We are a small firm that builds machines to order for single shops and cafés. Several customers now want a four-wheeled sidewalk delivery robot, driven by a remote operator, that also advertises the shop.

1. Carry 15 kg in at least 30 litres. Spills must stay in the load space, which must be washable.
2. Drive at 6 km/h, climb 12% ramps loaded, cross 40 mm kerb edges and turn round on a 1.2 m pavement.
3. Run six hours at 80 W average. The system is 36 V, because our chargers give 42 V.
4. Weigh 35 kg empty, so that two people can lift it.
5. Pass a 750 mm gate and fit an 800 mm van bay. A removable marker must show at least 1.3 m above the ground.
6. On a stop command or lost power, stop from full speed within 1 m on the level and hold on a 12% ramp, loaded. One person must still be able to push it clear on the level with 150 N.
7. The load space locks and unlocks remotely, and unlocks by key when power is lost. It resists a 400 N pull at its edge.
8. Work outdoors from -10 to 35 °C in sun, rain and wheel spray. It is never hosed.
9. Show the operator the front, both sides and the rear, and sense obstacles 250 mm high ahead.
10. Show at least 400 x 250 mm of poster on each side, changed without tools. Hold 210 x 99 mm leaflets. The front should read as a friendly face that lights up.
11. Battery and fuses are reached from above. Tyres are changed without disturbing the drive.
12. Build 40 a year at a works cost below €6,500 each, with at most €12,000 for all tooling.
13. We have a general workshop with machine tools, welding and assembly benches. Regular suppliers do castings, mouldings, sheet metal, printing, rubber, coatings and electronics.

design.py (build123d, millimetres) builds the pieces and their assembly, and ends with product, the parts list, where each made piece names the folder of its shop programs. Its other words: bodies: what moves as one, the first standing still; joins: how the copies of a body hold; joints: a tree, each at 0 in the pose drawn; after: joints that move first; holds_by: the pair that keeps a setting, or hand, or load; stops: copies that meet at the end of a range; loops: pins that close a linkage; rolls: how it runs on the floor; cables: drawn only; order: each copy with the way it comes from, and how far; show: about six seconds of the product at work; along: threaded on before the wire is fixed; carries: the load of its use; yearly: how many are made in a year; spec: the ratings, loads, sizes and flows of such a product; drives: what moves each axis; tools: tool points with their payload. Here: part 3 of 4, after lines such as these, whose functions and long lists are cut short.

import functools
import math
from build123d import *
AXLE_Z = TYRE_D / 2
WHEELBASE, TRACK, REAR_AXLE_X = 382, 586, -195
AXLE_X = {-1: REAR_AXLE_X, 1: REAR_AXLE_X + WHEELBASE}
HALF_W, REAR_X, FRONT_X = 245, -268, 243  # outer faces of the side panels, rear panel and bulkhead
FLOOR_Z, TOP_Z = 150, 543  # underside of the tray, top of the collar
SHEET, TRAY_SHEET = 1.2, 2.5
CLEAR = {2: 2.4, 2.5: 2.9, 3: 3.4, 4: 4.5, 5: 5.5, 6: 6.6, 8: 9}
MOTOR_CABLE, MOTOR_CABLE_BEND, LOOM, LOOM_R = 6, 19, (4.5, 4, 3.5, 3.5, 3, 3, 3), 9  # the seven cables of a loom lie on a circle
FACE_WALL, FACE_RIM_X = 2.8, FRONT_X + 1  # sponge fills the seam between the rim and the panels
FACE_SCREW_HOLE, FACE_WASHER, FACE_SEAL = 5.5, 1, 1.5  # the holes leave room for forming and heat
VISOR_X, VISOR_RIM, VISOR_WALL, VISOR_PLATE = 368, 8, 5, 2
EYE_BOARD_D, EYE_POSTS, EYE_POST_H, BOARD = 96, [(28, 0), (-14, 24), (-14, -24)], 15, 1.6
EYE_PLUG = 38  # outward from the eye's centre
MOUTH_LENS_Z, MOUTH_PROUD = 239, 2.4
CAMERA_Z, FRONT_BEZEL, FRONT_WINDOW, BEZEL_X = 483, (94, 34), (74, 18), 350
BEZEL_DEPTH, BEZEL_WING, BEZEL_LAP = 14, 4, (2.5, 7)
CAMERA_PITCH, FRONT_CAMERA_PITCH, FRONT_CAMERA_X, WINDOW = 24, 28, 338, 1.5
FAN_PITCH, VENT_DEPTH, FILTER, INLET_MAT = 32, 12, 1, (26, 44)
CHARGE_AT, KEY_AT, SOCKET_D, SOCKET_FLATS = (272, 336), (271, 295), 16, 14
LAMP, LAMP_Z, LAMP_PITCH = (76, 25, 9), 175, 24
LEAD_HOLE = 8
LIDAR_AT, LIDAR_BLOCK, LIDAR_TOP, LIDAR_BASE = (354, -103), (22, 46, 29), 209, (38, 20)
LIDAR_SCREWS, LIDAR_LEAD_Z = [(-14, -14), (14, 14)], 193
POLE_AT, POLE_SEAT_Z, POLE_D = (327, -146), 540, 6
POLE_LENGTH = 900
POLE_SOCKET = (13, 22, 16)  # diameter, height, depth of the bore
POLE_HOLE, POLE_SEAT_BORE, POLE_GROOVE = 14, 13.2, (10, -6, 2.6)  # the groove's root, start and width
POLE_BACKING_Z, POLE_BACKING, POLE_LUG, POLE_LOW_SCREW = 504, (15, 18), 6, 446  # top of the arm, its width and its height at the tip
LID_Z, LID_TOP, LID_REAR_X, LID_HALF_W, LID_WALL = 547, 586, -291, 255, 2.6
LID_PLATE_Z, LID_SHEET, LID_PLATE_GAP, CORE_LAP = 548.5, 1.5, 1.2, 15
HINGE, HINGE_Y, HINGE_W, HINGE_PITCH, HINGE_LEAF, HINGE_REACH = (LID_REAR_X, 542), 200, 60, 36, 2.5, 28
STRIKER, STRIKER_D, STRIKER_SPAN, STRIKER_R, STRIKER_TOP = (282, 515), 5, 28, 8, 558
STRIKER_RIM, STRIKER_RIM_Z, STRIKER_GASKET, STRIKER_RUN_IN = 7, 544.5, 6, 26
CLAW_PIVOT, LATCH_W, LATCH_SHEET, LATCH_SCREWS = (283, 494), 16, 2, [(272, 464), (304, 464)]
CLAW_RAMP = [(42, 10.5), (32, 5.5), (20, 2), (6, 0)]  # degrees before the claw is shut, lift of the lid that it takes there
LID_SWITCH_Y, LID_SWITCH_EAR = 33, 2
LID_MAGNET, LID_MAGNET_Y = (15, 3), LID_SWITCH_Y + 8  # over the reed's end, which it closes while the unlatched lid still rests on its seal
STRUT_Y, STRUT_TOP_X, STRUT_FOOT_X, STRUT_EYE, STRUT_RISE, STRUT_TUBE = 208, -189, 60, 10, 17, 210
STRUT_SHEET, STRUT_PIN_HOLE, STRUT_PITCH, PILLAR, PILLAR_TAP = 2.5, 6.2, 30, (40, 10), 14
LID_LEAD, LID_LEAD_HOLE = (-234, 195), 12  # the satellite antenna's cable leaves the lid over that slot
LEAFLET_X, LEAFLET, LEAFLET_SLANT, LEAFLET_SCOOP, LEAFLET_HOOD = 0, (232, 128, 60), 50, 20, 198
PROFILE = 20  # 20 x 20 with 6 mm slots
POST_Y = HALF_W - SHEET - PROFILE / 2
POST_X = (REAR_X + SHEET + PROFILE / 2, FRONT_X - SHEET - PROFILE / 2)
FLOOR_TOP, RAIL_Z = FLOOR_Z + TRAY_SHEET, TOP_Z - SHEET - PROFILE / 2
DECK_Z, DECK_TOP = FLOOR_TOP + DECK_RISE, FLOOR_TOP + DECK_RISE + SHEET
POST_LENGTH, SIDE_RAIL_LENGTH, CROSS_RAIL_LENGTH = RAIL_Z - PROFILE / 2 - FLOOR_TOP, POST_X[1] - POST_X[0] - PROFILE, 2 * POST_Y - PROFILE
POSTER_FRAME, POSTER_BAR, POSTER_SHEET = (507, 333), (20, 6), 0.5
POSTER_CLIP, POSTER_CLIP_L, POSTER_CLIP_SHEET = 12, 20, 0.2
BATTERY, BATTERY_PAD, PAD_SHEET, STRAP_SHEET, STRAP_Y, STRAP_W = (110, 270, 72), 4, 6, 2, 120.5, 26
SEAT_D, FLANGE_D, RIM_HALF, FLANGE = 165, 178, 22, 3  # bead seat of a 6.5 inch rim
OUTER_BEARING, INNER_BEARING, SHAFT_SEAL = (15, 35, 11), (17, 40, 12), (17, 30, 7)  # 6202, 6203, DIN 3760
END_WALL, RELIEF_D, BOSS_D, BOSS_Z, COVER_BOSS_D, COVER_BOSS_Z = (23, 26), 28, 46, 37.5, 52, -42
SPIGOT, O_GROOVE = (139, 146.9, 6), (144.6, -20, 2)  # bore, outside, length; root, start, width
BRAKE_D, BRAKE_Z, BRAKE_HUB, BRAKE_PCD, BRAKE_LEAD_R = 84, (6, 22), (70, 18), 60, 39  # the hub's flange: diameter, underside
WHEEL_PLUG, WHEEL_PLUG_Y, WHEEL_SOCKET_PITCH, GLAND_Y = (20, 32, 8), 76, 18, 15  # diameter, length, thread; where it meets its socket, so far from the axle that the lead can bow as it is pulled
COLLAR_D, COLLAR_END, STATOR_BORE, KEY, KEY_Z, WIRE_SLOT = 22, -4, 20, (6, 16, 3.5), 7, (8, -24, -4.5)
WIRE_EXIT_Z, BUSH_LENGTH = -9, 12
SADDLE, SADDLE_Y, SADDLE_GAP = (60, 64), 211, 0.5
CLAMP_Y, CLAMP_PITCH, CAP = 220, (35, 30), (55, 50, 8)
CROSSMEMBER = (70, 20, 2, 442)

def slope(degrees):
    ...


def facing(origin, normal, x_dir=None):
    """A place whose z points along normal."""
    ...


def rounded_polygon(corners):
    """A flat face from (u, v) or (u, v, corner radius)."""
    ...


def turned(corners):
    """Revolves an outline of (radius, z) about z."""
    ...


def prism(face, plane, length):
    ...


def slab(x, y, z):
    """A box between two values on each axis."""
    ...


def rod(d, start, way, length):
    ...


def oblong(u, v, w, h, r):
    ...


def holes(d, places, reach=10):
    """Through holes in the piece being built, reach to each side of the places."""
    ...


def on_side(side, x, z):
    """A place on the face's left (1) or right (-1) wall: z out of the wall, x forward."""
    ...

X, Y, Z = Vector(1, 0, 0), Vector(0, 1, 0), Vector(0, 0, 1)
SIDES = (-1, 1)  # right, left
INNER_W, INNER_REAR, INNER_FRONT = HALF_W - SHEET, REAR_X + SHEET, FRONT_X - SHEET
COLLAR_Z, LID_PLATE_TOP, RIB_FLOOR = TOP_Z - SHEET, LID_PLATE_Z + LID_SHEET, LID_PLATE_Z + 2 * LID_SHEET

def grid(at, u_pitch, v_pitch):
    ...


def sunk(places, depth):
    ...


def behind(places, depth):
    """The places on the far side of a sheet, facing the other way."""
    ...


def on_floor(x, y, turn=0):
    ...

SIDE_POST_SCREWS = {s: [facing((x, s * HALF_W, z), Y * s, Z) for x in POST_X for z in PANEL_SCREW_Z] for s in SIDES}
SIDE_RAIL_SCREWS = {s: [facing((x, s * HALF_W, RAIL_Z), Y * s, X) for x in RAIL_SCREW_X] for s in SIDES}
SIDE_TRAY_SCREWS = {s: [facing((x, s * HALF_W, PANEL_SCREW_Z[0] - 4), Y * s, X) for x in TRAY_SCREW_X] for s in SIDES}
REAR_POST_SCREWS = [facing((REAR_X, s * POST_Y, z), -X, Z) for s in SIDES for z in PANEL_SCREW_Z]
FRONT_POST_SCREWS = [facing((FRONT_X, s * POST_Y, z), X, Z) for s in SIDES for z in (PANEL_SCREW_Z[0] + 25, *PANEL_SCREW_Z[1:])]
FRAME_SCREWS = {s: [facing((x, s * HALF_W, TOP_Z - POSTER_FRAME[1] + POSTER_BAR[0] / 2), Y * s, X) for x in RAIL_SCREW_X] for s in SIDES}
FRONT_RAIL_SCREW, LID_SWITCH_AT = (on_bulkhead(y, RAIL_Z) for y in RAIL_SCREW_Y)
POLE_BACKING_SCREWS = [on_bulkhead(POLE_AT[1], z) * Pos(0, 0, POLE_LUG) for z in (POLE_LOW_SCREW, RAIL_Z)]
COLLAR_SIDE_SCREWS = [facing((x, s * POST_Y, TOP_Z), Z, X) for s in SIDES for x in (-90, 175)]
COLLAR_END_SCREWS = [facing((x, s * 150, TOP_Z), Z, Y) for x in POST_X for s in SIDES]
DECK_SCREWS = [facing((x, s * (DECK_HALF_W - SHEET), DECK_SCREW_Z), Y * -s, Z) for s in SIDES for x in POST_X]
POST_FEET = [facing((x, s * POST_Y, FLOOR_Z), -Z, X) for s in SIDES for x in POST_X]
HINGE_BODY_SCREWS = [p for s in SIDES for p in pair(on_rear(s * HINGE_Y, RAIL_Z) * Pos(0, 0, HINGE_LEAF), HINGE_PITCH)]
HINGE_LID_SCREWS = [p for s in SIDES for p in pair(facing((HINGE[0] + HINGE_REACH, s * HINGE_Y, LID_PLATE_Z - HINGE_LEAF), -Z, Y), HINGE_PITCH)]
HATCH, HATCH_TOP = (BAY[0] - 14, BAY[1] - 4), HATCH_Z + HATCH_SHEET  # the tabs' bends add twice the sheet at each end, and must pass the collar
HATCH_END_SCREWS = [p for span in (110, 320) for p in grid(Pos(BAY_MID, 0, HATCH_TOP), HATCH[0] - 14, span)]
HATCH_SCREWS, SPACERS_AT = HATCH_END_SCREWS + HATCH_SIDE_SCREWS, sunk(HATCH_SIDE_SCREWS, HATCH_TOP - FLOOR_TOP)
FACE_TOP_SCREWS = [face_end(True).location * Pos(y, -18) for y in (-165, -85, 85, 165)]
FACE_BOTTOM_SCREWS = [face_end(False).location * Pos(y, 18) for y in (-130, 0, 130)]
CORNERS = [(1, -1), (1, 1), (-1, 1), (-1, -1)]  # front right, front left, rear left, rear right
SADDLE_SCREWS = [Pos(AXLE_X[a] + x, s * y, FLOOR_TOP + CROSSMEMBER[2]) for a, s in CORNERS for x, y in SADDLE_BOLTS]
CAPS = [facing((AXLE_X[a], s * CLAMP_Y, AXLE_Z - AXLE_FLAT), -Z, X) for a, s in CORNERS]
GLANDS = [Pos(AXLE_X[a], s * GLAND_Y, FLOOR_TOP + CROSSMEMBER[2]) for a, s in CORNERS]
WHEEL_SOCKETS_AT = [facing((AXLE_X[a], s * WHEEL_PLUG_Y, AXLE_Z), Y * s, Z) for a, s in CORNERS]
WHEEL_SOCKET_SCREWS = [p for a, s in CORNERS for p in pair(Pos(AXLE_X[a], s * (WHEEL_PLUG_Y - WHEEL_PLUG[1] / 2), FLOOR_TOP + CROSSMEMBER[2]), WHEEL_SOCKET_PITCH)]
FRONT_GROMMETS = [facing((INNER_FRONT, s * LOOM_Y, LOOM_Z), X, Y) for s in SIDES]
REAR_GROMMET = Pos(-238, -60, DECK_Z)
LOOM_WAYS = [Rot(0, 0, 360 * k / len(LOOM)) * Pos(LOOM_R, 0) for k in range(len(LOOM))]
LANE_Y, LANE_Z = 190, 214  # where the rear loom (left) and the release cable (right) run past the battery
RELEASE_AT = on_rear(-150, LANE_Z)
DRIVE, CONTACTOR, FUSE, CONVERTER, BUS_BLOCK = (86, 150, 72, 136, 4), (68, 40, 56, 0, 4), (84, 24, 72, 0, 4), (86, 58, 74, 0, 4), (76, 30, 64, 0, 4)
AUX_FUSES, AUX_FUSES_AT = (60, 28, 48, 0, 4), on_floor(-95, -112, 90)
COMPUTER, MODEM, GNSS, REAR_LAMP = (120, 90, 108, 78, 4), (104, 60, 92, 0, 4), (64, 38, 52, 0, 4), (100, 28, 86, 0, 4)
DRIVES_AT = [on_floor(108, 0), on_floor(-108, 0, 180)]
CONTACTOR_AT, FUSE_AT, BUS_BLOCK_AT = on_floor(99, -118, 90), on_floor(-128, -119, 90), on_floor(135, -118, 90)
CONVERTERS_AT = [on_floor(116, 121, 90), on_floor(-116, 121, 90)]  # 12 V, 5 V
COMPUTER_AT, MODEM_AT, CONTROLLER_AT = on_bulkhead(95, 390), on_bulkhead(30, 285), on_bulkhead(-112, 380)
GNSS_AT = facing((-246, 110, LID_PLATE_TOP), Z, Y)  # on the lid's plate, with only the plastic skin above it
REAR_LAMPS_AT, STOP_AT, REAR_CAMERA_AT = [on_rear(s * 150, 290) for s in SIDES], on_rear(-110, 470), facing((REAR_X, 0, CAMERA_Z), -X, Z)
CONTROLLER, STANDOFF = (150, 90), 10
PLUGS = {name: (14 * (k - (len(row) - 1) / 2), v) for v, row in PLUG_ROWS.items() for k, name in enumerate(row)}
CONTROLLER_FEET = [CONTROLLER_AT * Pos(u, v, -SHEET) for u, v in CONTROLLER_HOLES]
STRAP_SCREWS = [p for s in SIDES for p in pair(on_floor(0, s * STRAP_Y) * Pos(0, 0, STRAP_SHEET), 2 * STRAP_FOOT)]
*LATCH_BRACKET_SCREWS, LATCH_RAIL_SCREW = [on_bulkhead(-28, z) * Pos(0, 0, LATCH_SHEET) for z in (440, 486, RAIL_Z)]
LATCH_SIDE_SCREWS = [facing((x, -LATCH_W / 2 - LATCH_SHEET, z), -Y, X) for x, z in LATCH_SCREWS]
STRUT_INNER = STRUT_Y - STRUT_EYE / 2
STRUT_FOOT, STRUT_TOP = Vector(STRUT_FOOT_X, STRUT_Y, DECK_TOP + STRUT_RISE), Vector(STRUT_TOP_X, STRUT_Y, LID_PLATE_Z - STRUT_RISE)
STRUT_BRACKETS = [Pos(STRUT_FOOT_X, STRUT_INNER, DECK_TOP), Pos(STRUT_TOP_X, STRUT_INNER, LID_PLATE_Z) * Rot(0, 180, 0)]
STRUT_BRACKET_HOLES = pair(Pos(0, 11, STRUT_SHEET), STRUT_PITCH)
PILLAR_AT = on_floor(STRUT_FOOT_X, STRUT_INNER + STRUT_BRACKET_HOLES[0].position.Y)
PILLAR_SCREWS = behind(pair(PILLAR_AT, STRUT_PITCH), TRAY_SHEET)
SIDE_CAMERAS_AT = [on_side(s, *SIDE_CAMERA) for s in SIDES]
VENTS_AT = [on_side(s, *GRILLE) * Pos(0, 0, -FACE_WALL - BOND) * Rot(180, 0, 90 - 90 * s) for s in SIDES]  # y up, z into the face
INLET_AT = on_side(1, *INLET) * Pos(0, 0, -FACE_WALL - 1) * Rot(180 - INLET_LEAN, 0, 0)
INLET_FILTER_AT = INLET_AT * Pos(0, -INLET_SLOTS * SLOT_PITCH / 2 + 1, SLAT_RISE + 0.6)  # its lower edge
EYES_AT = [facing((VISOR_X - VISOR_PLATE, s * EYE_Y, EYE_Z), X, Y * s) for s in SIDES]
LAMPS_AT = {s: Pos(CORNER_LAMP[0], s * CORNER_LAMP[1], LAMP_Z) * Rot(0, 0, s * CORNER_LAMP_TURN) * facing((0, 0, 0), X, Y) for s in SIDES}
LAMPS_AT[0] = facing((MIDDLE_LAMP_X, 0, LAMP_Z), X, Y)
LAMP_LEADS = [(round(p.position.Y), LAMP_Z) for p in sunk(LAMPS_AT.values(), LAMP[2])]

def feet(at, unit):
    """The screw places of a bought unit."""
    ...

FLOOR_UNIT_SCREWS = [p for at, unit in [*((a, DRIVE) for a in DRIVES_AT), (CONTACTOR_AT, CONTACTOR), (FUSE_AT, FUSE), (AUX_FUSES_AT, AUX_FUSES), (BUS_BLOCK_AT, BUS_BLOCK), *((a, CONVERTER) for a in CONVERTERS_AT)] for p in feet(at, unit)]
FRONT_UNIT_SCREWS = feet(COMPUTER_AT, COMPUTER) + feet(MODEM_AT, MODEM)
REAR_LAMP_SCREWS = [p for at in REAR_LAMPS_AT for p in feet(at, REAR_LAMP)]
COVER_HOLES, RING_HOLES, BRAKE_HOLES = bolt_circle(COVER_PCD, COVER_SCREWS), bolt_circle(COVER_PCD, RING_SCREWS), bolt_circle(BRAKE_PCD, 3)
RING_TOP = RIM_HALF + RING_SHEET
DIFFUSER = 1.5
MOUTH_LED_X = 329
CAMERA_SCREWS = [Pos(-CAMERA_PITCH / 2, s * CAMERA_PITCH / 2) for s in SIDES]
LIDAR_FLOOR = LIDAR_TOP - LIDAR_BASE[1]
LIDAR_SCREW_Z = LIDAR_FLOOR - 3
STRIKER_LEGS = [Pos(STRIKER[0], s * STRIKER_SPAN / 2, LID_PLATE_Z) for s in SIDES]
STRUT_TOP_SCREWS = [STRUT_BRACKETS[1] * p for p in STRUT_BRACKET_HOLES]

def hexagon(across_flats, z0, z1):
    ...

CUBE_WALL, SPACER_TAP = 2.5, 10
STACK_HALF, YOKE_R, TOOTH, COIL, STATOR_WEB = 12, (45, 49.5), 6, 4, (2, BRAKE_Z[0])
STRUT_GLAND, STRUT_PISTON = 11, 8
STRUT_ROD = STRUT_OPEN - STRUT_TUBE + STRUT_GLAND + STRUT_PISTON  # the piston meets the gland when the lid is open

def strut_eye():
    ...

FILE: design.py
def make_strut_rod():
    """From its eye along +z, with the piston at its end."""
    with BuildPart() as stem:
        add(strut_eye())
        add(turned([(0, 6), (3, 6), (3, STRUT_ROD - STRUT_PISTON), (6.15, STRUT_ROD - STRUT_PISTON), (6.15, STRUT_ROD), (0, STRUT_ROD)]))
    return stem.part


def make_shoulder_screw():
    """z = 0 is the shoulder."""
    return turned([(0, -11), (3, -11), (3, 0), (4, 0), (4, STRUT_EYE), (6.5, STRUT_EYE), (6.5, STRUT_EYE + 5.5), (0, STRUT_EYE + 5.5)]).cut(hexagon(4, STRUT_EYE + 2, STRUT_EYE + 6))


def make_latch_case():
    half, (x, z) = LATCH_W / 2, CLAW_PIVOT
    with BuildPart() as case:
        with BuildSketch(Plane.XZ):
            add(rounded_polygon([(x - 21, 440, 3), (x + 42, 440, 3), (x + 42, 527, 3), (x + 10, 527, 3), (x + 10, 508, 3), (x - 21, 508, 3)]))
        extrude(amount=half, both=True)
        add(slab((x - 15, x + 40), (-2.6, 2.6), (z - 12, 530)), mode=Mode.SUBTRACT)
        add(rod(6, (x, -half, z), Y, LATCH_W))
        add(slab((x + 1, x + 17), (-5, 5), (432, 441)))  # keyed socket
        holes(4, sunk(LATCH_SIDE_SCREWS, LATCH_SHEET), 9)
    return case.part


def make_latch_claw():
    """The bar pulls along the line through the pivot, so the claw stays shut without power. Its ramp takes a lid that stands up to 9 high, and draws it onto the seal."""
    bar = STRIKER[1] - CLAW_PIVOT[1] + STRIKER_D / 2 + 0.2
    ramp = [(-(bar + lift) * math.sin(math.radians(a)), (bar + lift) * math.cos(math.radians(a))) for a, lift in CLAW_RAMP]
    with BuildPart() as claw:
        with BuildSketch(Plane.XZ):
            Circle(8)
            add(rounded_polygon([(0, 0), (8, -1), (14, 8, 4), (14, bar + 9, 4), (-10, bar + 9, 8), (ramp[0][0], ramp[0][1] + 2.5), *ramp, (5, bar, 2), (5, 10, 2), (0, 6)]))
            Circle(3.05, mode=Mode.SUBTRACT)
        extrude(amount=2.5, both=True)
    return claw.part


def footed(unit, body, extras=()):
    """A bought unit: its foot with the screw holes, its body (length, width, top) and what stands on it (x, y, length, width, top)."""
    with BuildPart() as part:
        add(prism(oblong(0, 0, *unit[:2], 3), Plane.XY, unit[4]))
        add(prism(oblong(0, 0, *body[:2], 2), Plane.XY, body[2]))
        if extras:
            add([slab((x - length / 2, x + length / 2), (y - width / 2, y + width / 2), (1, top)) for x, y, length, width, top in extras])
        holes(CLEAR[4], feet(Pos(), unit))
    return part.part


def make_motor_drive():
    """Board on its heat spreader: two rows of six transistors, capacitors, terminals for the motors and their brakes, supply and signal sockets."""
    transistors = [(x, y, 9, 10, 9) for x in (-37, 37) for y in range(-40, 41, 16)]
    sockets = [(17, s * 52, 22, 12, 22) for s in SIDES] + [(-14, -52, 16, 10, 22), (-14, 52, 14, 8, 18), (8, 0, 14, 14, 12)]
    with BuildPart() as drive:
        add(footed(DRIVE, (62, 122, 10), transistors + sockets))
        add([rod(13, (-16, y, 9), Z, 21) for y in (-27, -9, 9, 27)])
    return drive.part


def make_contactor():
    with BuildPart() as contactor:
        add(footed(CONTACTOR, (42, 38, 42), [(0, 13, 12, 8, 48)]))
        add([rod(8, (s * 11, -5, 41), Z, 11) for s in SIDES])
    return contactor.part


def make_fuse_holder():
    return footed(FUSE, (58, 22, 22), [(0, 0, 30, 14, 28)])


def make_fuse_block():
    return footed(AUX_FUSES, (36, 26, 20), [(0, s * 6, 14, 5, 28) for s in SIDES])


def make_bus_block():
    with BuildPart() as block:
        add(footed(BUS_BLOCK, (52, 28, 18), [(0, 0, 52, 2, 26)]))
        add([rod(6, (x, s * 8, 17), Z, 8) for s in SIDES for x in (-18, -6, 6, 18)])
    return block.part


def make_converter():
    return footed(CONVERTER, (60, 56, 16), [(x, 4, 2, 46, 24) for x in range(-27, 28, 6)] + [(s * 14, -24, 16, 7, 23) for s in SIDES])


def make_computer():
    fins = [(x, 0, 2, 44, 36) for x in range(-36, 37, 6)]
    return footed(COMPUTER, (96, 84, 16), fins + [(x, s * 34, 14, 12, 28) for x in range(-34, 35, 17) for s in SIDES])


def make_modem():
    with BuildPart() as modem:
        add(footed(MODEM, (78, 58, 22), [(0, 22, 14, 8, 27)]))
        add([rod(9, (x, -24, 14), (0, -1, 1), 58) for x in (-14, 28)])  # aerials, turned away from the bulkhead
    return modem.part


def make_gnss_antenna():
    return footed(GNSS, (38, 36, 13))


def make_rear_lamp():
    return footed(REAR_LAMP, (72, 24, 12)).fuse(rod(LEAD_HOLE - 0.3, (0, 0, 0), -Z, 5))  # with the boot of its lead


def make_battery():
    with BuildPart() as pack:
        Box(*BATTERY, align=(Align.CENTER, Align.CENTER, Align.MIN))
        fillet(pack.edges(), 4)
        add([slab((x - 9, x + 9), (-BATTERY[1] / 2 - 8, 0), (44, 56)) for x in (-25, 25)])  # power and charge sockets
    return pack.part


def make_front_lamp():
    """Three LEDs in reflector cups, with the cover's small screws between them."""
    with BuildPart() as lamp:
        add(prism(oblong(0, 0, *LAMP[:2], 4), Plane.XY, -LAMP[2]))
        with GridLocations(LAMP_PITCH, 1, 3, 1):
            add(turned([(10.5, 1), (10.5, 0), (5.5, -5), (4.5, -5), (4.5, -3), (3, -0.8), (0, -0.3), (0, 1)]), mode=Mode.SUBTRACT)
        with GridLocations(LAMP_PITCH, LAMP[1] - 7, 2, 2):
            add(turned([(0, 0), (1.8, 0), (1.2, 0.8), (0, 0.8)]))
    return lamp.part


def make_lidar():
    side, high = LIDAR_BASE
    with BuildPart() as lidar:
        add(prism(oblong(0, 0, side, side, 3), Plane.XY, high - 0.5))
        add(turned([(0, 1), (17.5, 1), (17.5, high + 12, 2), (0, high + 12)]))
        holes(2.5, LIDAR_SCREWS, 7)
    return lidar.part


def camera_module(side, hole, pitch):
    """z = 0 is the face that bears on the bezel's posts; M12 lens along +z."""
    with BuildPart() as camera:
        add(prism(oblong(0, 0, side, side, 2), Plane.XY, -3))
        add(slab((-7, 7), (-8, 8), (-8, 3)))
        add(turned([(0, 0), (6, 0), (6, 7), (7, 7), (7, 11), (5, 11), (3, 11.8), (0, 12)]))
        holes(hole, grid(Pos(), pitch, pitch))
    return camera.part


def make_fan():
    with BuildPart() as fan:
        add(prism(oblong(0, 0, 40, 40, 3), Plane.XY, 10))
        holes(37, [Pos()], 11)
        add(rod(17, (0, 0, 1), Z, 9))
        with Locations((0, 0, 9)), PolarLocations(13, 4, 45):
            Box(12, 2.5, 2)
        with Locations((0, 0, 4.5)), PolarLocations(12.5, 7):
            Box(10, 7, 0.8, rotation=(35, 0, 0))
        holes(3.3, grid(Pos(), FAN_PITCH, FAN_PITCH), 11)
    return fan.part


def make_speaker():
    with BuildPart() as speaker:
        add(prism(oblong(0, 0, 40, 40, 3), Plane.XY, 3))
        add(turned([(0, 2), (17.5, 2), (12, 11), (12, 19), (0, 19)]))
        add(turned([(0, 0), (16, 0), (5, 6), (0, 4)]), mode=Mode.SUBTRACT)
        holes(3.3, grid(Pos(), FAN_PITCH, FAN_PITCH))
    return speaker.part


def flatted_barrel(length):
    return rod(SOCKET_D, (0, 0, 0), -Z, length) & slab((-SOCKET_D, SOCKET_D), (-SOCKET_FLATS / 2, SOCKET_FLATS / 2), (-length, 0))


def make_charge_socket():
    """With its rubber cap shut: hinge at the top, pull tab below."""
    with BuildPart() as socket:
        add(prism(rounded_polygon([(-11, -23, 5), (11, -23, 5), (11, 14, 9), (-11, 14, 9)]), Plane.XY, 3))
        add(prism(oblong(0, -4, 18, 32, 6), Plane.XY, 11))
        fillet(socket.faces().sort_by(Axis.Z)[-1].edges(), 2.5)
        add(prism(rounded_polygon([(-7, 8), (7, 8), (0, 27, 2)]), Plane.XY.offset(2), 2.5))
        add(flatted_barrel(22))
    return socket.part


def make_key_switch():
    return turned([(0, 0), (10, 0), (10, 2), (8, 4.5), (0, 4.5)]).fuse(flatted_barrel(26)).cut(slab((-1, 1), (-3.5, 3.5), (-14, 6)))


def make_switch_key():
    with BuildPart() as key:
        with BuildSketch(Plane.YZ.offset(-1)):
            add(rounded_polygon([(-3.5, -14), (3.5, -14), (3.5, 9), (10, 11, 2), (10, 30, 4), (-10, 30, 4), (-10, 11, 2), (-3.5, 9)]))
            with Locations((0, 25)):
                Circle(2, mode=Mode.SUBTRACT)
        extrude(amount=2)
    return key.part


def make_panel_nut(d):
    return hexagon(d + 3 if d < 20 else d + 5, 0, 3).cut(rod(d, (0, 0, -1), Z, 5))


def make_stop_button():
    return turned([(0, -40), (10.5, -40), (10.5, -14), (11, -14), (11, 0), (15, 0), (15, 8), (9, 8), (9, 16), (20, 16), (20, 22), (14, 27), (0, 29)])


def make_led():
    return turned([(0, 0), (2.9, 0), (2.9, 1), (2.5, 1), (2.5, 8.6, 2.45), (0, 8.6)]).fuse(slab((1, 1.5), (-0.25, 0.25), (-4, 0)), slab((-1.5, -1), (-0.25, 0.25), (-4, 0)))


def make_pole():
    return rod(POLE_D, (0, 0, 0), Z, POLE_LENGTH)


def make_pole_cap():
    return turned([(POLE_D / 2, -12), (5, -12), (5, 5, 4.5), (0, 5), (0, 0), (POLE_D / 2, 0)])


# ================================================================ copies, joins and order of assembly
AT, JOINS, HERE = {}, [], Location()
SCREW_KINDS = {"ISO7380": "Button screw", "ISO4762": "Cap screw", "ISO7045": "Pan screw", "TAPPING": "Tapping screw"}
SCREWS = {}


def place(name, *places):
    """Adds copies of a piece and gives their names."""
    have = AT.setdefault(name, [])
    have += places
    return [f"{name}-{k + 1}" for k in range(len(have) - len(places), len(have))]


def where(copy):
    name, _, number = copy.rpartition("-")
    return AT[name][int(number) - 1]


def join(copies, to, how):
    JOINS.extend([copy, to[0], how] for copy in copies)
    return copies


def put(copies, way=None, travel=30):
    """Steps that bring copies in from a direction, or each along its own z."""
    ways = {}
    for copy in copies:
        direction = Vector(way) if way is not None else Plane(where(copy)).z_dir
        ways.setdefault(tuple(round(v, 4) + 0.0 for v in direction), []).append(copy)
    return [{"put": names, "from": list(direction), "travel": travel} for direction, names in ways.items()]


def first(copies):
    return [{"put": copies}]


def group(name, steps, way, travel):
    """Builds steps aside, and brings the whole in; way may be a list of straight moves out from its place."""
    move = {"path": [list(m) for m in way]} if isinstance(way, list) else {"from": [round(v, 4) for v in way], "travel": travel}
    return [{"group": name, "steps": steps}, {"put": ["@" + name], **move}]


def screws(standard, d, length, places):
    name = f"{SCREW_KINDS[standard]} {'' if standard == 'TAPPING' else 'M'}{d}x{length}"
    SCREWS[name] = standard, d, length
    return put(place(name, *places), travel=length + 4)


def clinch(sheet, places, depth):
    """Nuts pressed into the back of a sheet that lies depth under the screws' heads."""
    return put(join(place("Clinch nut M4", *behind(places, depth)), sheet, "press"), travel=4)


def slot_nuts(places, depth, way):
    return put(place("Slot nut", *sunk(places, depth)), way, 500)


def bonded(name, at, to, way=None, travel=30):
    return put(join(place(name, at), to, "glue"), way, travel)


def last(name):
    return [f"{name}-{len(AT[name])}"]


M4 = functools.partial(screws, "ISO7380", 4)
# Every metal thread takes medium threadlocker, and the M8 clamp screws are drawn to 7 N m; neither is listed as a join

def bedded(panel, posts, rail):
    join([*(f"Post-{k}" for k in posts), rail, "Base tray-1"], panel, "glue")
    return panel


# ---- tray with everything that stands on it
tray = place("Base tray", HERE)
ORDER = first(tray)

ORDER += clinch(tray, FLOOR_UNIT_SCREWS, 4 + TRAY_SHEET) + clinch(tray, STRAP_SCREWS, STRAP_SHEET + TRAY_SHEET) + clinch(tray, SIDE_TRAY_SCREWS[-1] + SIDE_TRAY_SCREWS[1], SHEET + TRAY_SHEET)
ORDER += put(join(place("Wire saddle", *(on_floor(x, s * LANE_Y) for s in SIDES for x in (-100, 10))), tray, "glue"))
ORDER += put(place("Crossmember", *(on_floor(AXLE_X[a], 0, 90) for a in (1, -1))), Z, 60)
saddles = place("Axle saddle", *(facing((AXLE_X[a], s * SADDLE_Y, FLOOR_Z), -Z, X * -s) for a, s in CORNERS))
ORDER += put(saddles) + screws("ISO4762", 6, 20, SADDLE_SCREWS)
ORDER += put(place("Cable gland", *GLANDS)) + put(place("Gland nut", *behind(GLANDS, TRAY_SHEET + CROSSMEMBER[2])), travel=10)
ORDER += put(place("Wheel socket", *WHEEL_SOCKETS_AT), -Z) + M4(10, WHEEL_SOCKET_SCREWS)
ORDER += bonded("Battery pad", on_floor(0, 0), tray) + put(place("Battery", on_floor(0, 0) * Pos(0, 0, BATTERY_PAD)), Z, 100)
ORDER += put(place("Battery strap", *(on_floor(0, s * STRAP_Y, 90 - 90 * s) for s in SIDES)), Z, 100) + M4(8, STRAP_SCREWS)
ORDER += put(place("Motor drive", *DRIVES_AT) + place("Contactor", CONTACTOR_AT) + place("Fuse holder", FUSE_AT) + place("Fuse block", AUX_FUSES_AT) + place("Bus block", BUS_BLOCK_AT)
             + place("Converter 12 V", CONVERTERS_AT[0]) + place("Converter 5 V", CONVERTERS_AT[1]), Z, 80) + M4(10, FLOOR_UNIT_SCREWS)

# ---- posts, deck and top frame
ORDER += put(place("Post", *(on_floor(x, s * POST_Y) for s in SIDES for x in POST_X)), Z, 60) + screws("ISO7380", 5, 12, POST_FEET)
ORDER += slot_nuts(SIDE_POST_SCREWS[-1] + SIDE_POST_SCREWS[1] + REAR_POST_SCREWS + FRONT_POST_SCREWS + DECK_SCREWS, SHEET, Z)
ORDER += put(place("Strut pillar", PILLAR_AT), Z, 60) + screws("ISO4762", 4, 12, PILLAR_SCREWS)
ORDER += put(place("Deck spacer", *SPACERS_AT), Z, 60) + M4(10, behind(SPACERS_AT, TRAY_SHEET))
deck = place("Deck", HERE)
foot_screws = [STRUT_BRACKETS[0] * p for p in STRUT_BRACKET_HOLES]
strut_pins = [facing((end.X, STRUT_INNER, end.Z), Y, X) for end in (STRUT_FOOT, STRUT_TOP)]
brackets = place("Strut bracket", *STRUT_BRACKETS)
steps = first(deck) + clinch(deck, HATCH_END_SCREWS, HATCH_TOP - DECK_Z) + put(join(place("Loom grommet", REAR_GROMMET), deck, "snap"), Z, 10)
ORDER += group("deck", steps, Z, 320) + M4(6, DECK_SCREWS)
ORDER += put(brackets[:1], Z, 40) + screws("ISO4762", 4, 12, foot_screws)
cubes = {(a, s): Pos(POST_X[a > 0], s * POST_Y, RAIL_Z) * Rot(0, 0, {(1, 1): 0, (-1, 1): 90, (-1, -1): 180, (1, -1): 270}[a, s]) for a, s in CORNERS}
cube_screws = lambda way, corners: screws("ISO7380", 5, 12, [facing(cubes[c].position - way(*c) * (PROFILE / 2 - CUBE_WALL), way(*c)) for c in corners])
steps = []
for a, x in zip(SIDES, POST_X):
    nuts = sunk(HINGE_BODY_SCREWS, HINGE_LEAF) if a < 0 else [FRONT_RAIL_SCREW, LID_SWITCH_AT, *sunk([LATCH_RAIL_SCREW], LATCH_SHEET), *sunk(POLE_BACKING_SCREWS[1:], POLE_LUG)]
    rail = first(place("Cross rail", facing((x, -CROSS_RAIL_LENGTH / 2, RAIL_Z), Y, X))) + slot_nuts(nuts + [p for p in COLLAR_END_SCREWS if abs(p.position.X - x) < 1], SHEET, Y)
    for s in SIDES:
        rail += put(place("Corner cube", cubes[a, s]), Y * s)
    steps += group(f"{'rear' if a < 0 else 'front'} rail", rail + cube_screws(lambda a, s: Y * s, [(a, s) for s in SIDES]), X * a, 40)
    for s in SIDES if a < 0 else ():
        rail = first(place("Side rail", facing((x + PROFILE / 2, s * POST_Y, RAIL_Z), X, Y))) + slot_nuts(SIDE_RAIL_SCREWS[s] + [p for p in COLLAR_SIDE_SCREWS if p.position.Y * s > 0], SHEET, X)
        steps += group(f"{'right' if s < 0 else 'left'} rail", rail, X, 40)
    steps += cube_screws(lambda a, s: X * a, [(a, s) for s in SIDES])
ORDER += group("top frame", steps, Z, 40) + cube_screws(lambda a, s: Z, CORNERS)

# ---- bulkhead with the boards, the latch and the pole's arm
bulkhead = bedded(place("Bulkhead", HERE), (2, 4), "Cross rail-2")
steps = first(bulkhead) + clinch(bulkhead, FRONT_UNIT_SCREWS, 4 + SHEET) + clinch(bulkhead, LATCH_BRACKET_SCREWS, LATCH_SHEET + SHEET) + clinch(bulkhead, POLE_BACKING_SCREWS[:1], POLE_LUG + SHEET)
steps += clinch(bulkhead, FACE_TOP_SCREWS + FACE_BOTTOM_SCREWS, FACE_WALL + SHEET)
steps += put(join(place("Standoff", *CONTROLLER_FEET), bulkhead, "press"), -X, 14) + put(join(place("Loom grommet", *FRONT_GROMMETS), bulkhead, "snap"), X, 10)
steps += put(place("Controller board", CONTROLLER_AT * Pos(0, 0, STANDOFF - SHEET))) + screws("ISO7045", 3, 6, sunk(CONTROLLER_FEET, -STANDOFF - BOARD))
steps += put(place("Computer", COMPUTER_AT) + place("Modem", MODEM_AT)) + M4(10, FRONT_UNIT_SCREWS)
claw = place("Latch claw", Pos(CLAW_PIVOT[0], 0, CLAW_PIVOT[1]))
steps += group("latch", first(place("Latch bracket", HERE)) + put(place("Latch case", HERE) + claw, Y) + M4(8, LATCH_SIDE_SCREWS), X, 80) + M4(8, LATCH_BRACKET_SCREWS)
ORDER += group("bulkhead", steps, X, 40) + M4(6, [*FRONT_POST_SCREWS, FRONT_RAIL_SCREW]) + M4(8, [LATCH_RAIL_SCREW])
ORDER += put(place("Lid switch", LID_SWITCH_AT)) + M4(8, sunk([LID_SWITCH_AT], -LID_SWITCH_EAR))
ORDER += put(place("Pole backing", HERE), X, 110) + screws("ISO4762", 4, 12, POLE_BACKING_SCREWS)


def camera(name, at, shell):
    """A bezel with its camera and window, bonded into a wall from behind."""
    bezel = join(place(name, at), shell, "glue")
    steps = first(bezel) + put(place("Camera", at * Pos(0, 0, -BEZEL_DEPTH)), Plane(at).z_dir * -1) + screws("ISO4762", 2, 16, [at * p for p in CAMERA_SCREWS])
    return group(f"camera {len(AT['Camera'])}", steps + bonded("Camera window", at * Pos(0, 0, -WINDOW), bezel), Plane(at).z_dir * -1, 30)


# ---- rear panel
rear = bedded(place("Rear panel", HERE), (1, 3), "Cross rail-1")
steps = first(rear) + clinch(rear, REAR_LAMP_SCREWS, 4 + SHEET) + put(place("Rear lamp", *REAR_LAMPS_AT)) + M4(10, REAR_LAMP_SCREWS) + camera("Rear bezel", REAR_CAMERA_AT, rear)
steps += put(place("Stop button", STOP_AT), travel=50) + put(place("Button nut", *behind([STOP_AT], SHEET)), travel=45)
steps += put(place("Release lock", RELEASE_AT), travel=35) + put(place("Socket nut", *behind([RELEASE_AT], SHEET)), travel=30)
ORDER += group("rear panel", steps, -X, 60) + M4(6, REAR_POST_SCREWS)

# ---- bay
ORDER += bonded("Hatch gasket", Pos(0, 0, DECK_TOP), deck, Z, 320) + put(place("Deck hatch", HERE), Z, 320) + M4(10, HATCH_SCREWS)
collar = place("Collar", HERE)
ORDER += put(collar) + M4(6, COLLAR_SIDE_SCREWS + COLLAR_END_SCREWS) + bonded("Lid seal", Pos(0, 0, TOP_Z), collar)
ORDER += put(join(place("Cargo tub", HERE), ["Deck hatch-1"], "rests"), Z, 320)

# ---- face, built on a bench
face = place("Face shell", HERE)
steps = first(face)
bezel = join(place("Front bezel", HERE), face, "glue")
lens_at = facing((FRONT_CAMERA_X, 0, CAMERA_Z), X, Y)
inner = first(bezel) + put(place("Front camera", lens_at), -X) + screws("TAPPING", 2.2, 9.5, behind(grid(lens_at, FRONT_CAMERA_PITCH, FRONT_CAMERA_PITCH), 3))
inner += put(place("Lens O-ring", facing((BEZEL_X - WINDOW - 1.5, 0, CAMERA_Z), X)))
steps += group("front camera", inner + bonded("Front window", facing((BEZEL_X - WINDOW - 0.5, 0, CAMERA_Z), X, Y), bezel), -X, 120)
for at, vent, stack, length in zip(SIDE_CAMERAS_AT, VENTS_AT, ({"Speaker": 3}, {"Fan filter": FILTER, "Fan": 10}), (9.5, 19)):
    steps += camera("Side bezel", at, face)
    inner, top = first(join(place("Vent frame", vent), face, "glue")), vent * Pos(0, 0, VENT_DEPTH)
    for name, thick in stack.items():
        inner += put(place(name, top))
        top *= Pos(0, 0, thick)
    steps += group(name.lower(), inner + screws("TAPPING", 2.9, length, grid(top, FAN_PITCH, FAN_PITCH)), Plane(vent).z_dir, 40)
steps += bonded("Inlet louvre", HERE, face, -Y) + put(join(place("Inlet filter", INLET_FILTER_AT), ["Inlet louvre-1"], "rests"), Plane(INLET_AT).y_dir, 42)
for names, at in ((["Charge socket"], on_side(-1, *CHARGE_AT) * Rot(0, 0, 180)), (["Key switch", "Switch key"], on_side(-1, *KEY_AT))):
    steps += put([place(name, at)[0] for name in names], travel=35) + put(place("Socket nut", *behind([at], FACE_WALL)), travel=30)
plate, housing = place("Visor plate", facing((VISOR_X - VISOR_PLATE, 0, 0), X, Y)), join(place("Visor housing", HERE), face, "glue")
inner = first(join(plate, housing, "glue"))
for eye in EYES_AT:
    back = eye * Pos(0, 0, -DIFFUSER - EYE_POST_H - BOARD)
    inner += bonded("Eye diffuser", eye, plate, -X) + put(place("Eye board", back), -X) + screws("TAPPING", 2.2, 6.5, behind([back * Pos(u, v) for u, v in EYE_POSTS], 0))
steps += group("visor", inner + put(housing, -X, 60), X, 40)
steps += bonded("Mouth", HERE, face, X) + bonded("Mouth lens", HERE, face, X) + bonded("Mouth LED", facing((MOUTH_LED_X, 0, MOUTH_LENS_Z), X), last("Mouth lens"), -X)
steps += bonded("Brow crest", HERE, face, X)
for side, name in ((-1, "Right lamp pod"), (1, "Left lamp pod"), (0, "Middle lamp pod")):
    steps += bonded(name, HERE, face, X) + bonded("Front lamp", LAMPS_AT[side], last(name))
lidar_at = Pos(*LIDAR_AT, LIDAR_FLOOR)
inner = first(join(place("Lidar block", HERE), face, "glue")) + put(place("Lidar", lidar_at))
steps += group("lidar", inner + screws("ISO4762", 2.5, 8, behind([lidar_at * Pos(u, v) for u, v in LIDAR_SCREWS], LIDAR_FLOOR - LIDAR_SCREW_Z)), X, 50)
steps += bonded("Pole seat", HERE, face) + bonded("Striker rim", HERE, face) + bonded("Striker gasket", Pos(0, 0, STRIKER_RIM_Z), ["Striker rim-1"])
face_screws = FACE_TOP_SCREWS + FACE_BOTTOM_SCREWS
ORDER += bonded("Face seal", HERE, bulkhead, X) + group("face", steps, X, 140) + put(place("Face washer", *face_screws)) + M4(8, sunk(face_screws, -FACE_WASHER))

# ---- lid: it comes down behind its place and slides forward, so that the striker runs in under the claw
lid_plate = place("Lid plate", HERE)
hinges_at = [Pos(HINGE[0], s * HINGE_Y, HINGE[1]) for s in SIDES]
body_leaves, lid_leaves = place("Hinge body leaf", *hinges_at), place("Hinge lid leaf", *hinges_at)
strut_turn = Rot(0, math.degrees(math.atan2(STRUT_TOP_X - STRUT_FOOT_X, STRUT_TOP.Z - STRUT_FOOT.Z)), 0)
strut_tube, strut_rod = place("Strut tube", Pos(STRUT_TOP) * strut_turn), place("Strut rod", Pos(STRUT_FOOT) * strut_turn)
pins, locknuts = place("Strut pin", *strut_pins), place("Strut nut", *behind(strut_pins, STRUT_SHEET))
steps = first(lid_plate) + clinch(lid_plate, feet(GNSS_AT, GNSS), GNSS[4] + LID_SHEET)
for s, name in zip(SIDES, ("right rib", "left rib")):
    channel = join(place("Side rib", Pos(0, s * HINGE_Y, LID_PLATE_TOP)), lid_plate, "glue")
    nuts = clinch(channel, [p for p in HINGE_LID_SCREWS if p.position.Y * s > 0], HINGE_LEAF + 2 * LID_SHEET) + clinch(channel, STRUT_TOP_SCREWS if s > 0 else [], STRUT_SHEET + 2 * LID_SHEET)
    steps += group(name, first(channel) + nuts, Z, 30)
steps += bonded("Front rib", Pos(STRIKER[0], 0, LID_PLATE_TOP) * Rot(0, 0, 90), lid_plate) + put(join(place("Lid grommet", Pos(*LID_LEAD, LID_PLATE_Z)), lid_plate, "snap"), Z, 10)
steps += put(place("Satellite antenna", GNSS_AT)) + M4(8, feet(GNSS_AT, GNSS)) + bonded("Lid magnet", facing((FRONT_X + 6, LID_MAGNET_Y, LID_PLATE_Z), -Z), lid_plate)
for leaves in zip(body_leaves, lid_leaves):
    steps += put(list(leaves), -Z)
steps += M4(10, HINGE_LID_SCREWS) + put(brackets[1:], -Z) + M4(10, STRUT_TOP_SCREWS)
steps += group("striker", first(place("Striker", Pos(STRIKER[0], 0, STRIKER[1]))) + put(place("Striker nut", *behind(STRIKER_LEGS, 0)), Z, 15), -Z, 20)
steps += put(place("Striker nut", *sunk(STRIKER_LEGS, LID_PLATE_Z - RIB_FLOOR)), Z, 15)
# Besides the core, a bead of adhesive between the plate's edge and the skirt holds the skin
steps += bonded("Lid core", Pos(0, 0, LID_PLATE_TOP), lid_plate) + bonded("Lid skin", HERE, ["Lid core-1"], Z, 50)
steps += put(strut_tube + strut_rod, Y) + put(pins[1:]) + put(locknuts[1:], travel=12)
ORDER += group("lid", steps, [(-STRIKER_RUN_IN, 0, 0), (0, 0, 40), STRUT_TOP - STRUT_FOOT], 0) + put(place("Security screw", *HINGE_BODY_SCREWS), travel=12)
ORDER += put(locknuts[:1], Z, 20) + put(pins[:1], travel=40)

# ---- side panels and posters: the frame's bars pull off their clips, to change a poster or to reach the panel's screws
frame_mid = Vector((POST_X[0] + POST_X[1]) / 2, 0, TOP_Z - POSTER_FRAME[1] / 2)
for s, posts, rail in zip(SIDES, ((1, 2), (3, 4)), ("Side rail-1", "Side rail-2")):
    panel = bedded(place("Side panel", Pos(0, HALF_W if s > 0 else -INNER_W, 0)), posts, rail)
    ORDER += group(f"{'right' if s < 0 else 'left'} panel", first(panel) + clinch(panel, FRAME_SCREWS[s], SHEET), Y * s, 30)
    ORDER += M4(6, [p for p in SIDE_POST_SCREWS[s] if p.position.Z < TOP_Z - POSTER_FRAME[1]]) + M4(8, SIDE_TRAY_SCREWS[s])
    middle = facing(frame_mid + Y * s * HALF_W, Y * s, X)
    ORDER += put(place("Poster sheet", middle))
    for k, name in enumerate(("Poster rail", "Poster stile") * 2):
        at = middle * Rot(0, 0, 90 * k) * Pos(0, -POSTER_FRAME[1 - k % 2] / 2)
        spots = [(p, (at.inverse() * p).position) for p in SIDE_POST_SCREWS[s] + SIDE_RAIL_SCREWS[s] + FRAME_SCREWS[s]]
        covered = [(p, at * Pos(spot.X, POSTER_BAR[0] / 2)) for p, spot in spots if 0 < spot.Y < POSTER_BAR[0] and abs(spot.X) < POSTER_FRAME[k % 2] / 2]
        clips, bar = place("Poster clip", *(clip for _, clip in covered)), place(name, at)
        ORDER += put(clips) + M4(6, sunk([p for p, _ in covered], -POSTER_CLIP_SHEET)) + put(bar)
        JOINS += [[*bar, clip, "snap"] for clip in clips]

# ---- wheels
WHEEL_NAMES = ("front right wheel", "front left wheel", "rear left wheel", "rear right wheel")
VALVE_TURNS = (-32, 150, 60, -136)  # from straight down, anticlockwise as seen from outside
WHEELS, AXLES_AT = {}, [facing((AXLE_X[a], s * TRACK / 2, AXLE_Z), Y * s, -Z) for a, s in CORNERS]
for name, (a, s), fixed, turn, cap in zip(WHEEL_NAMES, CORNERS, AXLES_AT, VALVE_TURNS, CAPS):
    out, spun_at = Y * s, fixed * Rot(0, 0, turn)
    axle = place("Axle", fixed)
    stator = join(place("Stator", fixed), axle, "press")
    inner = first(axle) + put(join(place("Key", fixed * Pos(STATOR_BORE / 2 - KEY[2], 0, KEY_Z)), axle, "press"), -Z, 10)
    shell, cover = place("Rotor shell", spun_at), place("Motor cover", spun_at)
    magnets = join(place("Magnet ring", spun_at), shell, "glue")
    inner += put(stator + place("Winding", fixed) + join(place("Hall board", fixed), stator, "glue") + magnets, out, 50)  # shims keep the air gap until the ring is bonded
    inner += [{"put": join(place("Axle sleeve", fixed), axle, "glue"), "in_place": "threaded"}] + put(join(place("Axle bush", fixed), axle, "press"), -out, 20)
    brake_hub = place("Brake hub", spun_at)
    inner += put(place("Brake magnet", fixed) + brake_hub, out, 40) + M4(10, behind([fixed * Pos(x, y, STATOR_WEB[0]) for x, y in BRAKE_HOLES], 0))
    outer_z, inner_z = Pos(0, 0, END_WALL[0]), Pos(0, 0, -RIM_HALF - INNER_BEARING[2])
    moving, steps = shell + cover + magnets + brake_hub, first(shell)
    moving += join(place("Outer bearing outer ring", spun_at * outer_z), shell, "press")
    steps += put(last("Outer bearing outer ring") + place("Outer bearing inner ring", fixed * outer_z), -out, 60) + group(name + " stator", inner, -out, 70)
    moving += place("O-ring", spun_at * Pos(0, 0, O_GROOVE[1] + O_GROOVE[2] / 2)) + join(place("Inner bearing outer ring", spun_at * inner_z), cover, "press")
    inner = first(cover) + put(last("O-ring"), out, 10) + put(last("Inner bearing outer ring") + place("Inner bearing inner ring", fixed * inner_z), out, 25)
    fixings = screws("ISO4762", 4, 12, behind([spun_at * Pos(x, y) for x, y in COVER_HOLES], RIM_HALF + FLANGE)) + M4(8, [spun_at * Pos(x, y, END_WALL[1]) for x, y in BRAKE_HOLES])
    moving += join(place("Shaft seal", spun_at * Pos(0, 0, COVER_BOSS_Z)), cover, "press")
    steps += group(name + " cover", inner, -out, 90) + fixings + put(last("Shaft seal"), -out, 70)
    tyre = join(place("Tyre", spun_at * Rot(0 if s < 0 else 180, 0, 0)), shell, "press") + place("Inner tube", spun_at) + place("Valve", spun_at)
    outside = put(tyre, out, 80) + put(place("Rim ring", spun_at * Pos(0, 0, RIM_HALF))) + screws("ISO4762", 4, 12, [spun_at * Pos(x, y, RING_TOP) for x, y in RING_HOLES])
    outside += bonded("Disc pad", spun_at * Pos(0, 0, BOSS_Z), shell) + bonded("Wheel disc", spun_at, last("Disc pad"), out)
    WHEELS[name] = moving + [copy for step in fixings + outside for copy in step["put"]]
    ORDER += group(name, steps + outside, -Z, 150) + put(place("Axle cap", cap)) + screws("ISO4762", 8, 25, grid(cap * Pos(0, 0, CAP[2]), *CLAMP_PITCH))
ORDER += put(place("Wheel plug", *WHEEL_SOCKETS_AT), travel=WHEEL_PLUG[2] + 1)  # it is wired on once bush, bearing and seal have passed over the lead

# ---- pole and leaflet tray
pole_at = Pos(*POLE_AT, POLE_SEAT_Z)
steps = first(place("Pole socket", pole_at)) + put(place("Pole O-ring", pole_at * Pos(0, 0, POLE_GROOVE[1] + POLE_GROOVE[2] / 2)))
ORDER += group("pole socket", steps, Z, 55) + bonded("Pole", pole_at * Pos(0, 0, POLE_SOCKET[1] - POLE_SOCKET[2]), ["Pole socket-1"])
ORDER += bonded("Pole cap", where("Pole-1") * Pos(0, 0, POLE_LENGTH), ["Pole-1"])
leaflets_at = Pos(LEAFLET_X, 0, LID_TOP)
steps = first(join(place("Leaflet tray", leaflets_at), ["Lid skin-1"], "glue"))  # taped down, so that it stays when the lid opens
steps += bonded("Leaflet hood", leaflets_at, ["Leaflet tray-1"])
ORDER += group("leaflet tray", steps, Z, 30)


def copies_in(steps, name):
    """All the copies that the named group holds."""
    for step in steps:
        if step.get("group") == name:
            return [c for inner in step["steps"] for copy in inner.get("put", ()) for c in (copies_in(step["steps"], copy[1:]) if copy[0] == "@" else [copy])]


LID = [c for c in copies_in(ORDER, "lid") + copies_in(ORDER, "leaflet tray") if c not in body_leaves + strut_tube + strut_rod]


# ================================================================ cables
def cable(d, colour, *corners, bend=None):
    """A cable along straight runs, with bends of four diameters where the runs leave room. What lies above the collar moves with the lid."""
    points = [Vector(c) for c in corners]
    ways = [(b - a).normalized() for a, b in zip(points, points[1:])]
    through = [(points[0], ways[0])]
    for k in range(1, len(points) - 1):
        room = [(points[k] - points[j]).length * (0.95 if j in (0, len(points) - 1) else 0.48) for j in (k - 1, k + 1)]
        cut = min((bend or max(4 * d, 14)) * slope(ways[k - 1].get_angle(ways[k]) / 2), *room)
        through += [(points[k] - ways[k - 1] * cut, ways[k - 1]), (points[k] + ways[k] * cut, ways[k])]
    through.append((points[-1], ways[-1]))
    return {"d": d, "finish": f"{colour} rubber", "through": [["lid" if p.Z > TOP_Z else "chassis", [round(v, 2) for v in p], [round(v, 4) for v in way]] for p, way in through]}


def over(start, z, end):
    """Up from one terminal, across at height z, and down onto another."""
    return start, (*start[:2], z), (*end[:2], z), end


def plug(name, x=292):
    """The last two corners on the way into one of the controller's plugs."""
    at = (CONTROLLER_AT * Pos(*PLUGS[name], STANDOFF - SHEET + BOARD)).position
    return (x, at.Y, at.Z), at


def port(column, row, x=300):
    """The same for one of the computer's sockets."""
    at = (COMPUTER_AT * Pos(17 * column, 34 * row, 28)).position
    return (x, at.Y, at.Z), at


def forward(side, way, x=292):
    """Through one of the seven holes of a bulkhead grommet."""
    at = (FRONT_GROMMETS[side > 0] * LOOM_WAYS[way]).position
    return (205, at.Y, at.Z), (x, at.Y, at.Z)


def from_rear(way, lane):
    """Down through the deck's grommet and through the wire saddles on the left of the battery."""
    at = (REAR_GROMMET * LOOM_WAYS[way]).position
    return (at.X, at.Y, 290), (at.X, at.Y, LANE_Z), (-150, LANE_Y + lane, LANE_Z), (150, LANE_Y + lane, LANE_Z)


def back_of(at, depth, run):
    """Out of the back of a unit that faces along its z."""
    return [(at * Pos(0, 0, -d)).position for d in (depth, depth + run)]


def wheel_cables(side, axle, socket, gland, drive):
    """From the motor's terminal to its plug and to its brake, and from the socket under the tray to the drive's terminals."""
    inside = lambda *points: [(axle * Pos(x, 0, z)).position for x, z in points]
    (x, y, _), end = gland.position, (drive * Pos(17, 0, 22)).position + Y * side * 52
    return [cable(MOTOR_CABLE, "black", *inside((26, WIRE_EXIT_Z), (0, WIRE_EXIT_Z)), (socket * Pos(0, 0, WHEEL_PLUG[1])).position, bend=MOTOR_CABLE_BEND),
            cable(2, "red", *inside((32, WIRE_EXIT_Z - 3), (BRAKE_LEAD_R, WIRE_EXIT_Z - 3), (BRAKE_LEAD_R, BRAKE_Z[0]))),
            cable(MOTOR_CABLE, "black", back_of(socket, WHEEL_PLUG[1], 0)[0], *over((x, y, AXLE_Z), 202, tuple(end)), bend=MOTOR_CABLE_BEND)]


def terminal(unit, *at):
    return tuple((unit * Pos(*at)).position)


def aux_fuse(way, end):
    return terminal(AUX_FUSES_AT, 13 * end, 6 * way, 20)


def bus(pole, stud):
    """One of the four studs of the bus block's plus (1) or minus (-1)."""
    return terminal(BUS_BLOCK_AT, 12 * stud - 18, 8 * pole, 25)


def above(point, z):
    return *point[:2], z


PACK_END, PACK_Z = -BATTERY[1] / 2 - 8, FLOOR_TOP + BATTERY_PAD + 50
FUSE_IN, FUSE_OUT = (terminal(FUSE_AT, s * 22, 0, 22) for s in SIDES)
CONTACTOR_OUT, CONTACTOR_IN, CONTACTOR_COIL = *(terminal(CONTACTOR_AT, s * 11, -5, 52) for s in SIDES), terminal(CONTACTOR_AT, 0, 13, 48)
(IN_12, OUT_12), (IN_5, OUT_5) = ([terminal(at, s * 14, -24, 23) for s in SIDES] for at in CONVERTERS_AT)
DRIVE_PLUS, DRIVE_MINUS, DRIVE_SIGNAL = ([terminal(at, *spot) for at in DRIVES_AT] for spot in ((-10, -52, 22), (-18, -52, 22), (-14, 52, 18)))
ANTENNA_LEAD, MODEM_LEAD = terminal(GNSS_AT, 19, 0, 10), terminal(MODEM_AT, 25, 0, 22)
# 36 V, 14.5 Ah pack, 40 A fuse:  contactor > bus block > two dual drives on 6 mm2 (each 2 x 20 A phase peak, 18 A from the pack)
#                                 7.5 A fuse > key switch > 12 V and 5 V converters (2 A);  charge socket > 7.5 A fuse > the pack's charge port (42 V, 4 A)
# Wheels:  one cable each through the axle (three 1.5 mm2 phases, five Hall wires, two for the brake) > plug and socket under the tray > terminals of the front or rear drive
# Brakes:  the drive releases them with 36 V (0.25 A, then 0.06 A) from behind the contactor, so stop button, watchdog, key and a flat pack all let the springs close them.
#          4 x 4 N m hold 55 kg on 13 degrees, stop it at 0.23 g without pitching, and slip when a dead robot is pushed with 125 N
# 12 V, 5 A:  controller board > stop button > self-holding relay > contactor coil (0.33 A). The button and the watchdog each cut both drives, which stay off until a new start pulse;
#             the button's second contact is read.  H-bridge > latch (0.5 A either way, with its shut and open switches), which closes only while the lid switch reads the lid down;
#             three front lamps (0.75 A), two rear lamps, two eye boards, mouth LED, fan
# 5 V, 6 A:  computer > four cameras, lidar, modem with satellite antenna, speaker;  serial lines: computer > controller > drives
# The leads to the face are cut 150 longer than they are drawn, so that it can be lifted off and unplugged
CABLES = [
    *(lead for (a, s), axle, socket, gland in zip(CORNERS, AXLES_AT, WHEEL_SOCKETS_AT, GLANDS) for lead in wheel_cables(s, axle, socket, gland, DRIVES_AT[a < 0])),
    cable(4.5, "red", (-29, PACK_END, PACK_Z), (-29, -160, PACK_Z), (-100, -160, PACK_Z), above(FUSE_IN, PACK_Z), FUSE_IN),
    cable(4.5, "red", *over(FUSE_OUT, 234, CONTACTOR_IN)),
    cable(4.5, "red", *over(CONTACTOR_OUT, 222, bus(1, 3))),
    cable(4.5, "black", (-21, PACK_END, PACK_Z), (-21, -160, PACK_Z), (115, -160, PACK_Z), above(bus(-1, 0), PACK_Z), bus(-1, 0)),
    cable(4.5, "red", *over(bus(1, 2), 208, DRIVE_PLUS[0])),
    cable(4.5, "black", *over(bus(-1, 3), 196, DRIVE_MINUS[0])),
    cable(4.5, "red", *over(bus(1, 1), 239, DRIVE_PLUS[1])),
    cable(4.5, "black", *over(bus(-1, 2), 239, DRIVE_MINUS[1])),
    cable(3.5, "red", *over(FUSE_OUT, 200, aux_fuse(1, -1))),
    cable(3.5, "red", aux_fuse(1, 1), above(aux_fuse(1, 1), 239), (60, -130, 239), (150, -130, 226), *forward(-1, 3, 275), (272, -170, 295), *back_of(on_side(-1, *KEY_AT) * Pos(0, 3), 26, 20)[::-1]),
    cable(3.5, "red", *back_of(on_side(-1, *KEY_AT) * Pos(0, -3), 26, 26), *forward(-1, 2, 284)[::-1], (165, 0, 222), above(IN_12, 222), IN_12),
    cable(3, "black", *over(bus(-1, 1), 230, IN_12)),
    cable(4, "black", *over(IN_12, 234, IN_5)),
    cable(4.5, "black", *back_of(on_side(-1, *CHARGE_AT), 22, 40), *forward(-1, 0, 296)[::-1], (150, -140, 226), (70, -140, 234), above(aux_fuse(-1, 1), 234), aux_fuse(-1, 1)),
    cable(4.5, "black", aux_fuse(-1, -1), above(aux_fuse(-1, -1), 216), (-76, -159, 216), (25, -161, 216), (25, PACK_END, PACK_Z)),
    cable(4, "black", OUT_12, above(OUT_12, 222), *forward(1, 1), *plug("supply")),
    cable(4.5, "black", OUT_5, above(OUT_5, 222), (-60, 160, 222), (150, 160, 222), *forward(1, 0, 306), (306, 175, 424), *port(2, 1, 304)),
    cable(4, "black", CONTACTOR_COIL, above(CONTACTOR_COIL, 229), (150, -150, 229), *forward(-1, 1), *plug("coil")),
    cable(3, "grey", DRIVE_SIGNAL[0], above(DRIVE_SIGNAL[0], 212), *forward(-1, 5), *plug("front drive")),
    cable(3, "grey", DRIVE_SIGNAL[1], above(DRIVE_SIGNAL[1], 234), (90, -60, 234), *forward(-1, 4), *plug("rear drive")),
    cable(3.5, "yellow", (STOP_AT * Pos(0, 10.5, -32)).position, (-236, -110, 370), *from_rear(3, -8), *forward(1, 3, 298), *plug("stop", 298)),
    *(cable(3, "black", *back_of(at, 5, 27), *from_rear(way, lane), *forward(1, way, 286), *plug(f"rear {side} lamp", 286)) for side, at, way, lane in zip(("right", "left"), REAR_LAMPS_AT, (4, 5), (-4, 0))),
    cable(3.5, "black", *back_of(REAR_CAMERA_AT, BEZEL_DEPTH + 8, 16), *from_rear(2, 4), *forward(1, 2, 300), *port(2, -1)),

    cable(3.5, "black", (FRONT_CAMERA_X - 5.5, 8, CAMERA_Z), (FRONT_CAMERA_X - 5.5, 55, CAMERA_Z), *port(-1, 1)),
    cable(3.5, "black", *back_of(SIDE_CAMERAS_AT[0], BEZEL_DEPTH + 8, 40), (296, -170, 440), (330, -40, 428), (330, 40, 428), *port(-2, 1)),
    cable(3.5, "black", *back_of(SIDE_CAMERAS_AT[1], BEZEL_DEPTH + 8, 40), *port(1, 1)),
    cable(3, "black", (LIDAR_AT[0] - LIDAR_BASE[0] / 2, LIDAR_AT[1], LIDAR_LEAD_Z + 0.5), (304, LIDAR_AT[1], LIDAR_LEAD_Z + 0.5), *port(0, -1, 308)),
    cable(3.5, "black", (MODEM_AT * Pos(0, 22, 27)).position, (296, 30, 307), *port(-2, -1, 296)),
    # Under the collar it hangs in a loop, which gives the 110 that the open lid takes
    cable(3, "black", ANTENNA_LEAD, Vector(ANTENNA_LEAD) + Y * 16, (LID_LEAD[0], 164, 575), (*LID_LEAD, 575), (*LID_LEAD, 545), (-228, 196, 370), (-228, 140, 370), (-228, 140, 450), (-228, 80, 450),
          (-228, 20, 340), *from_rear(6, 8), *forward(1, 6, 312), Vector(MODEM_LEAD) + X * 47, MODEM_LEAD),
    cable(3, "grey", *plug("computer", 312)[::-1], *port(-1, -1, 312)),
    cable(2.5, "black", *back_of(VENTS_AT[0] * Rot(180, 0, 0), VENT_DEPTH + 19, 25), (318, -100, 325), *port(1, -1, 318)),
    cable(2.5, "black", *back_of(VENTS_AT[1] * Rot(180, 0, 0), VENT_DEPTH + FILTER + 10, 30), (326, 100, 405), *plug("fan", 322)),
    cable(3.5, "black", (CLAW_PIVOT[0] + 9, 0, 432), (CLAW_PIVOT[0] + 9, 0, 400), *plug("latch", 284)),
    cable(2.5, "grey", terminal(LID_SWITCH_AT, -22, -5, 5), terminal(LID_SWITCH_AT, -22, -35, 5), (278, 22, 422), *plug("lid switch", 276)),
    *(cable(2.5, "black", *back_of(eye * Pos(EYE_PLUG, 0), DIFFUSER + EYE_POST_H + BOARD, 32), *plug(f"{side} eye", 304)) for side, eye in zip(("right", "left"), EYES_AT)),
    cable(2, "black", (MOUTH_LED_X - 4, 0, MOUTH_LENS_Z), (300, 0, MOUTH_LENS_Z), *plug("mouth", 300)),
    *(cable(2.5, "black", (p.position.X, y, z), (276, y, z), (314, y * 0.7, 250), *plug(f"{side} lamp", 310))
      for side, p, (y, z) in zip(("right", "left", "middle"), sunk(LAMPS_AT.values(), LAMP[2]), LAMP_LEADS)),
    # Bowden cable from the release lock: only its key opens the bay without power
    cable(3, "grey", *back_of(RELEASE_AT, 26, 30), (-150, -LANE_Y, LANE_Z), (130, -LANE_Y, LANE_Z), *forward(-1, 6, 290), (316, -10, 330), (CLAW_PIVOT[0] + 33, 0, 380), (CLAW_PIVOT[0] + 33, 0, 440), bend=30),
]


def copies(name, piece):
    return [at * piece for at in AT[name]]
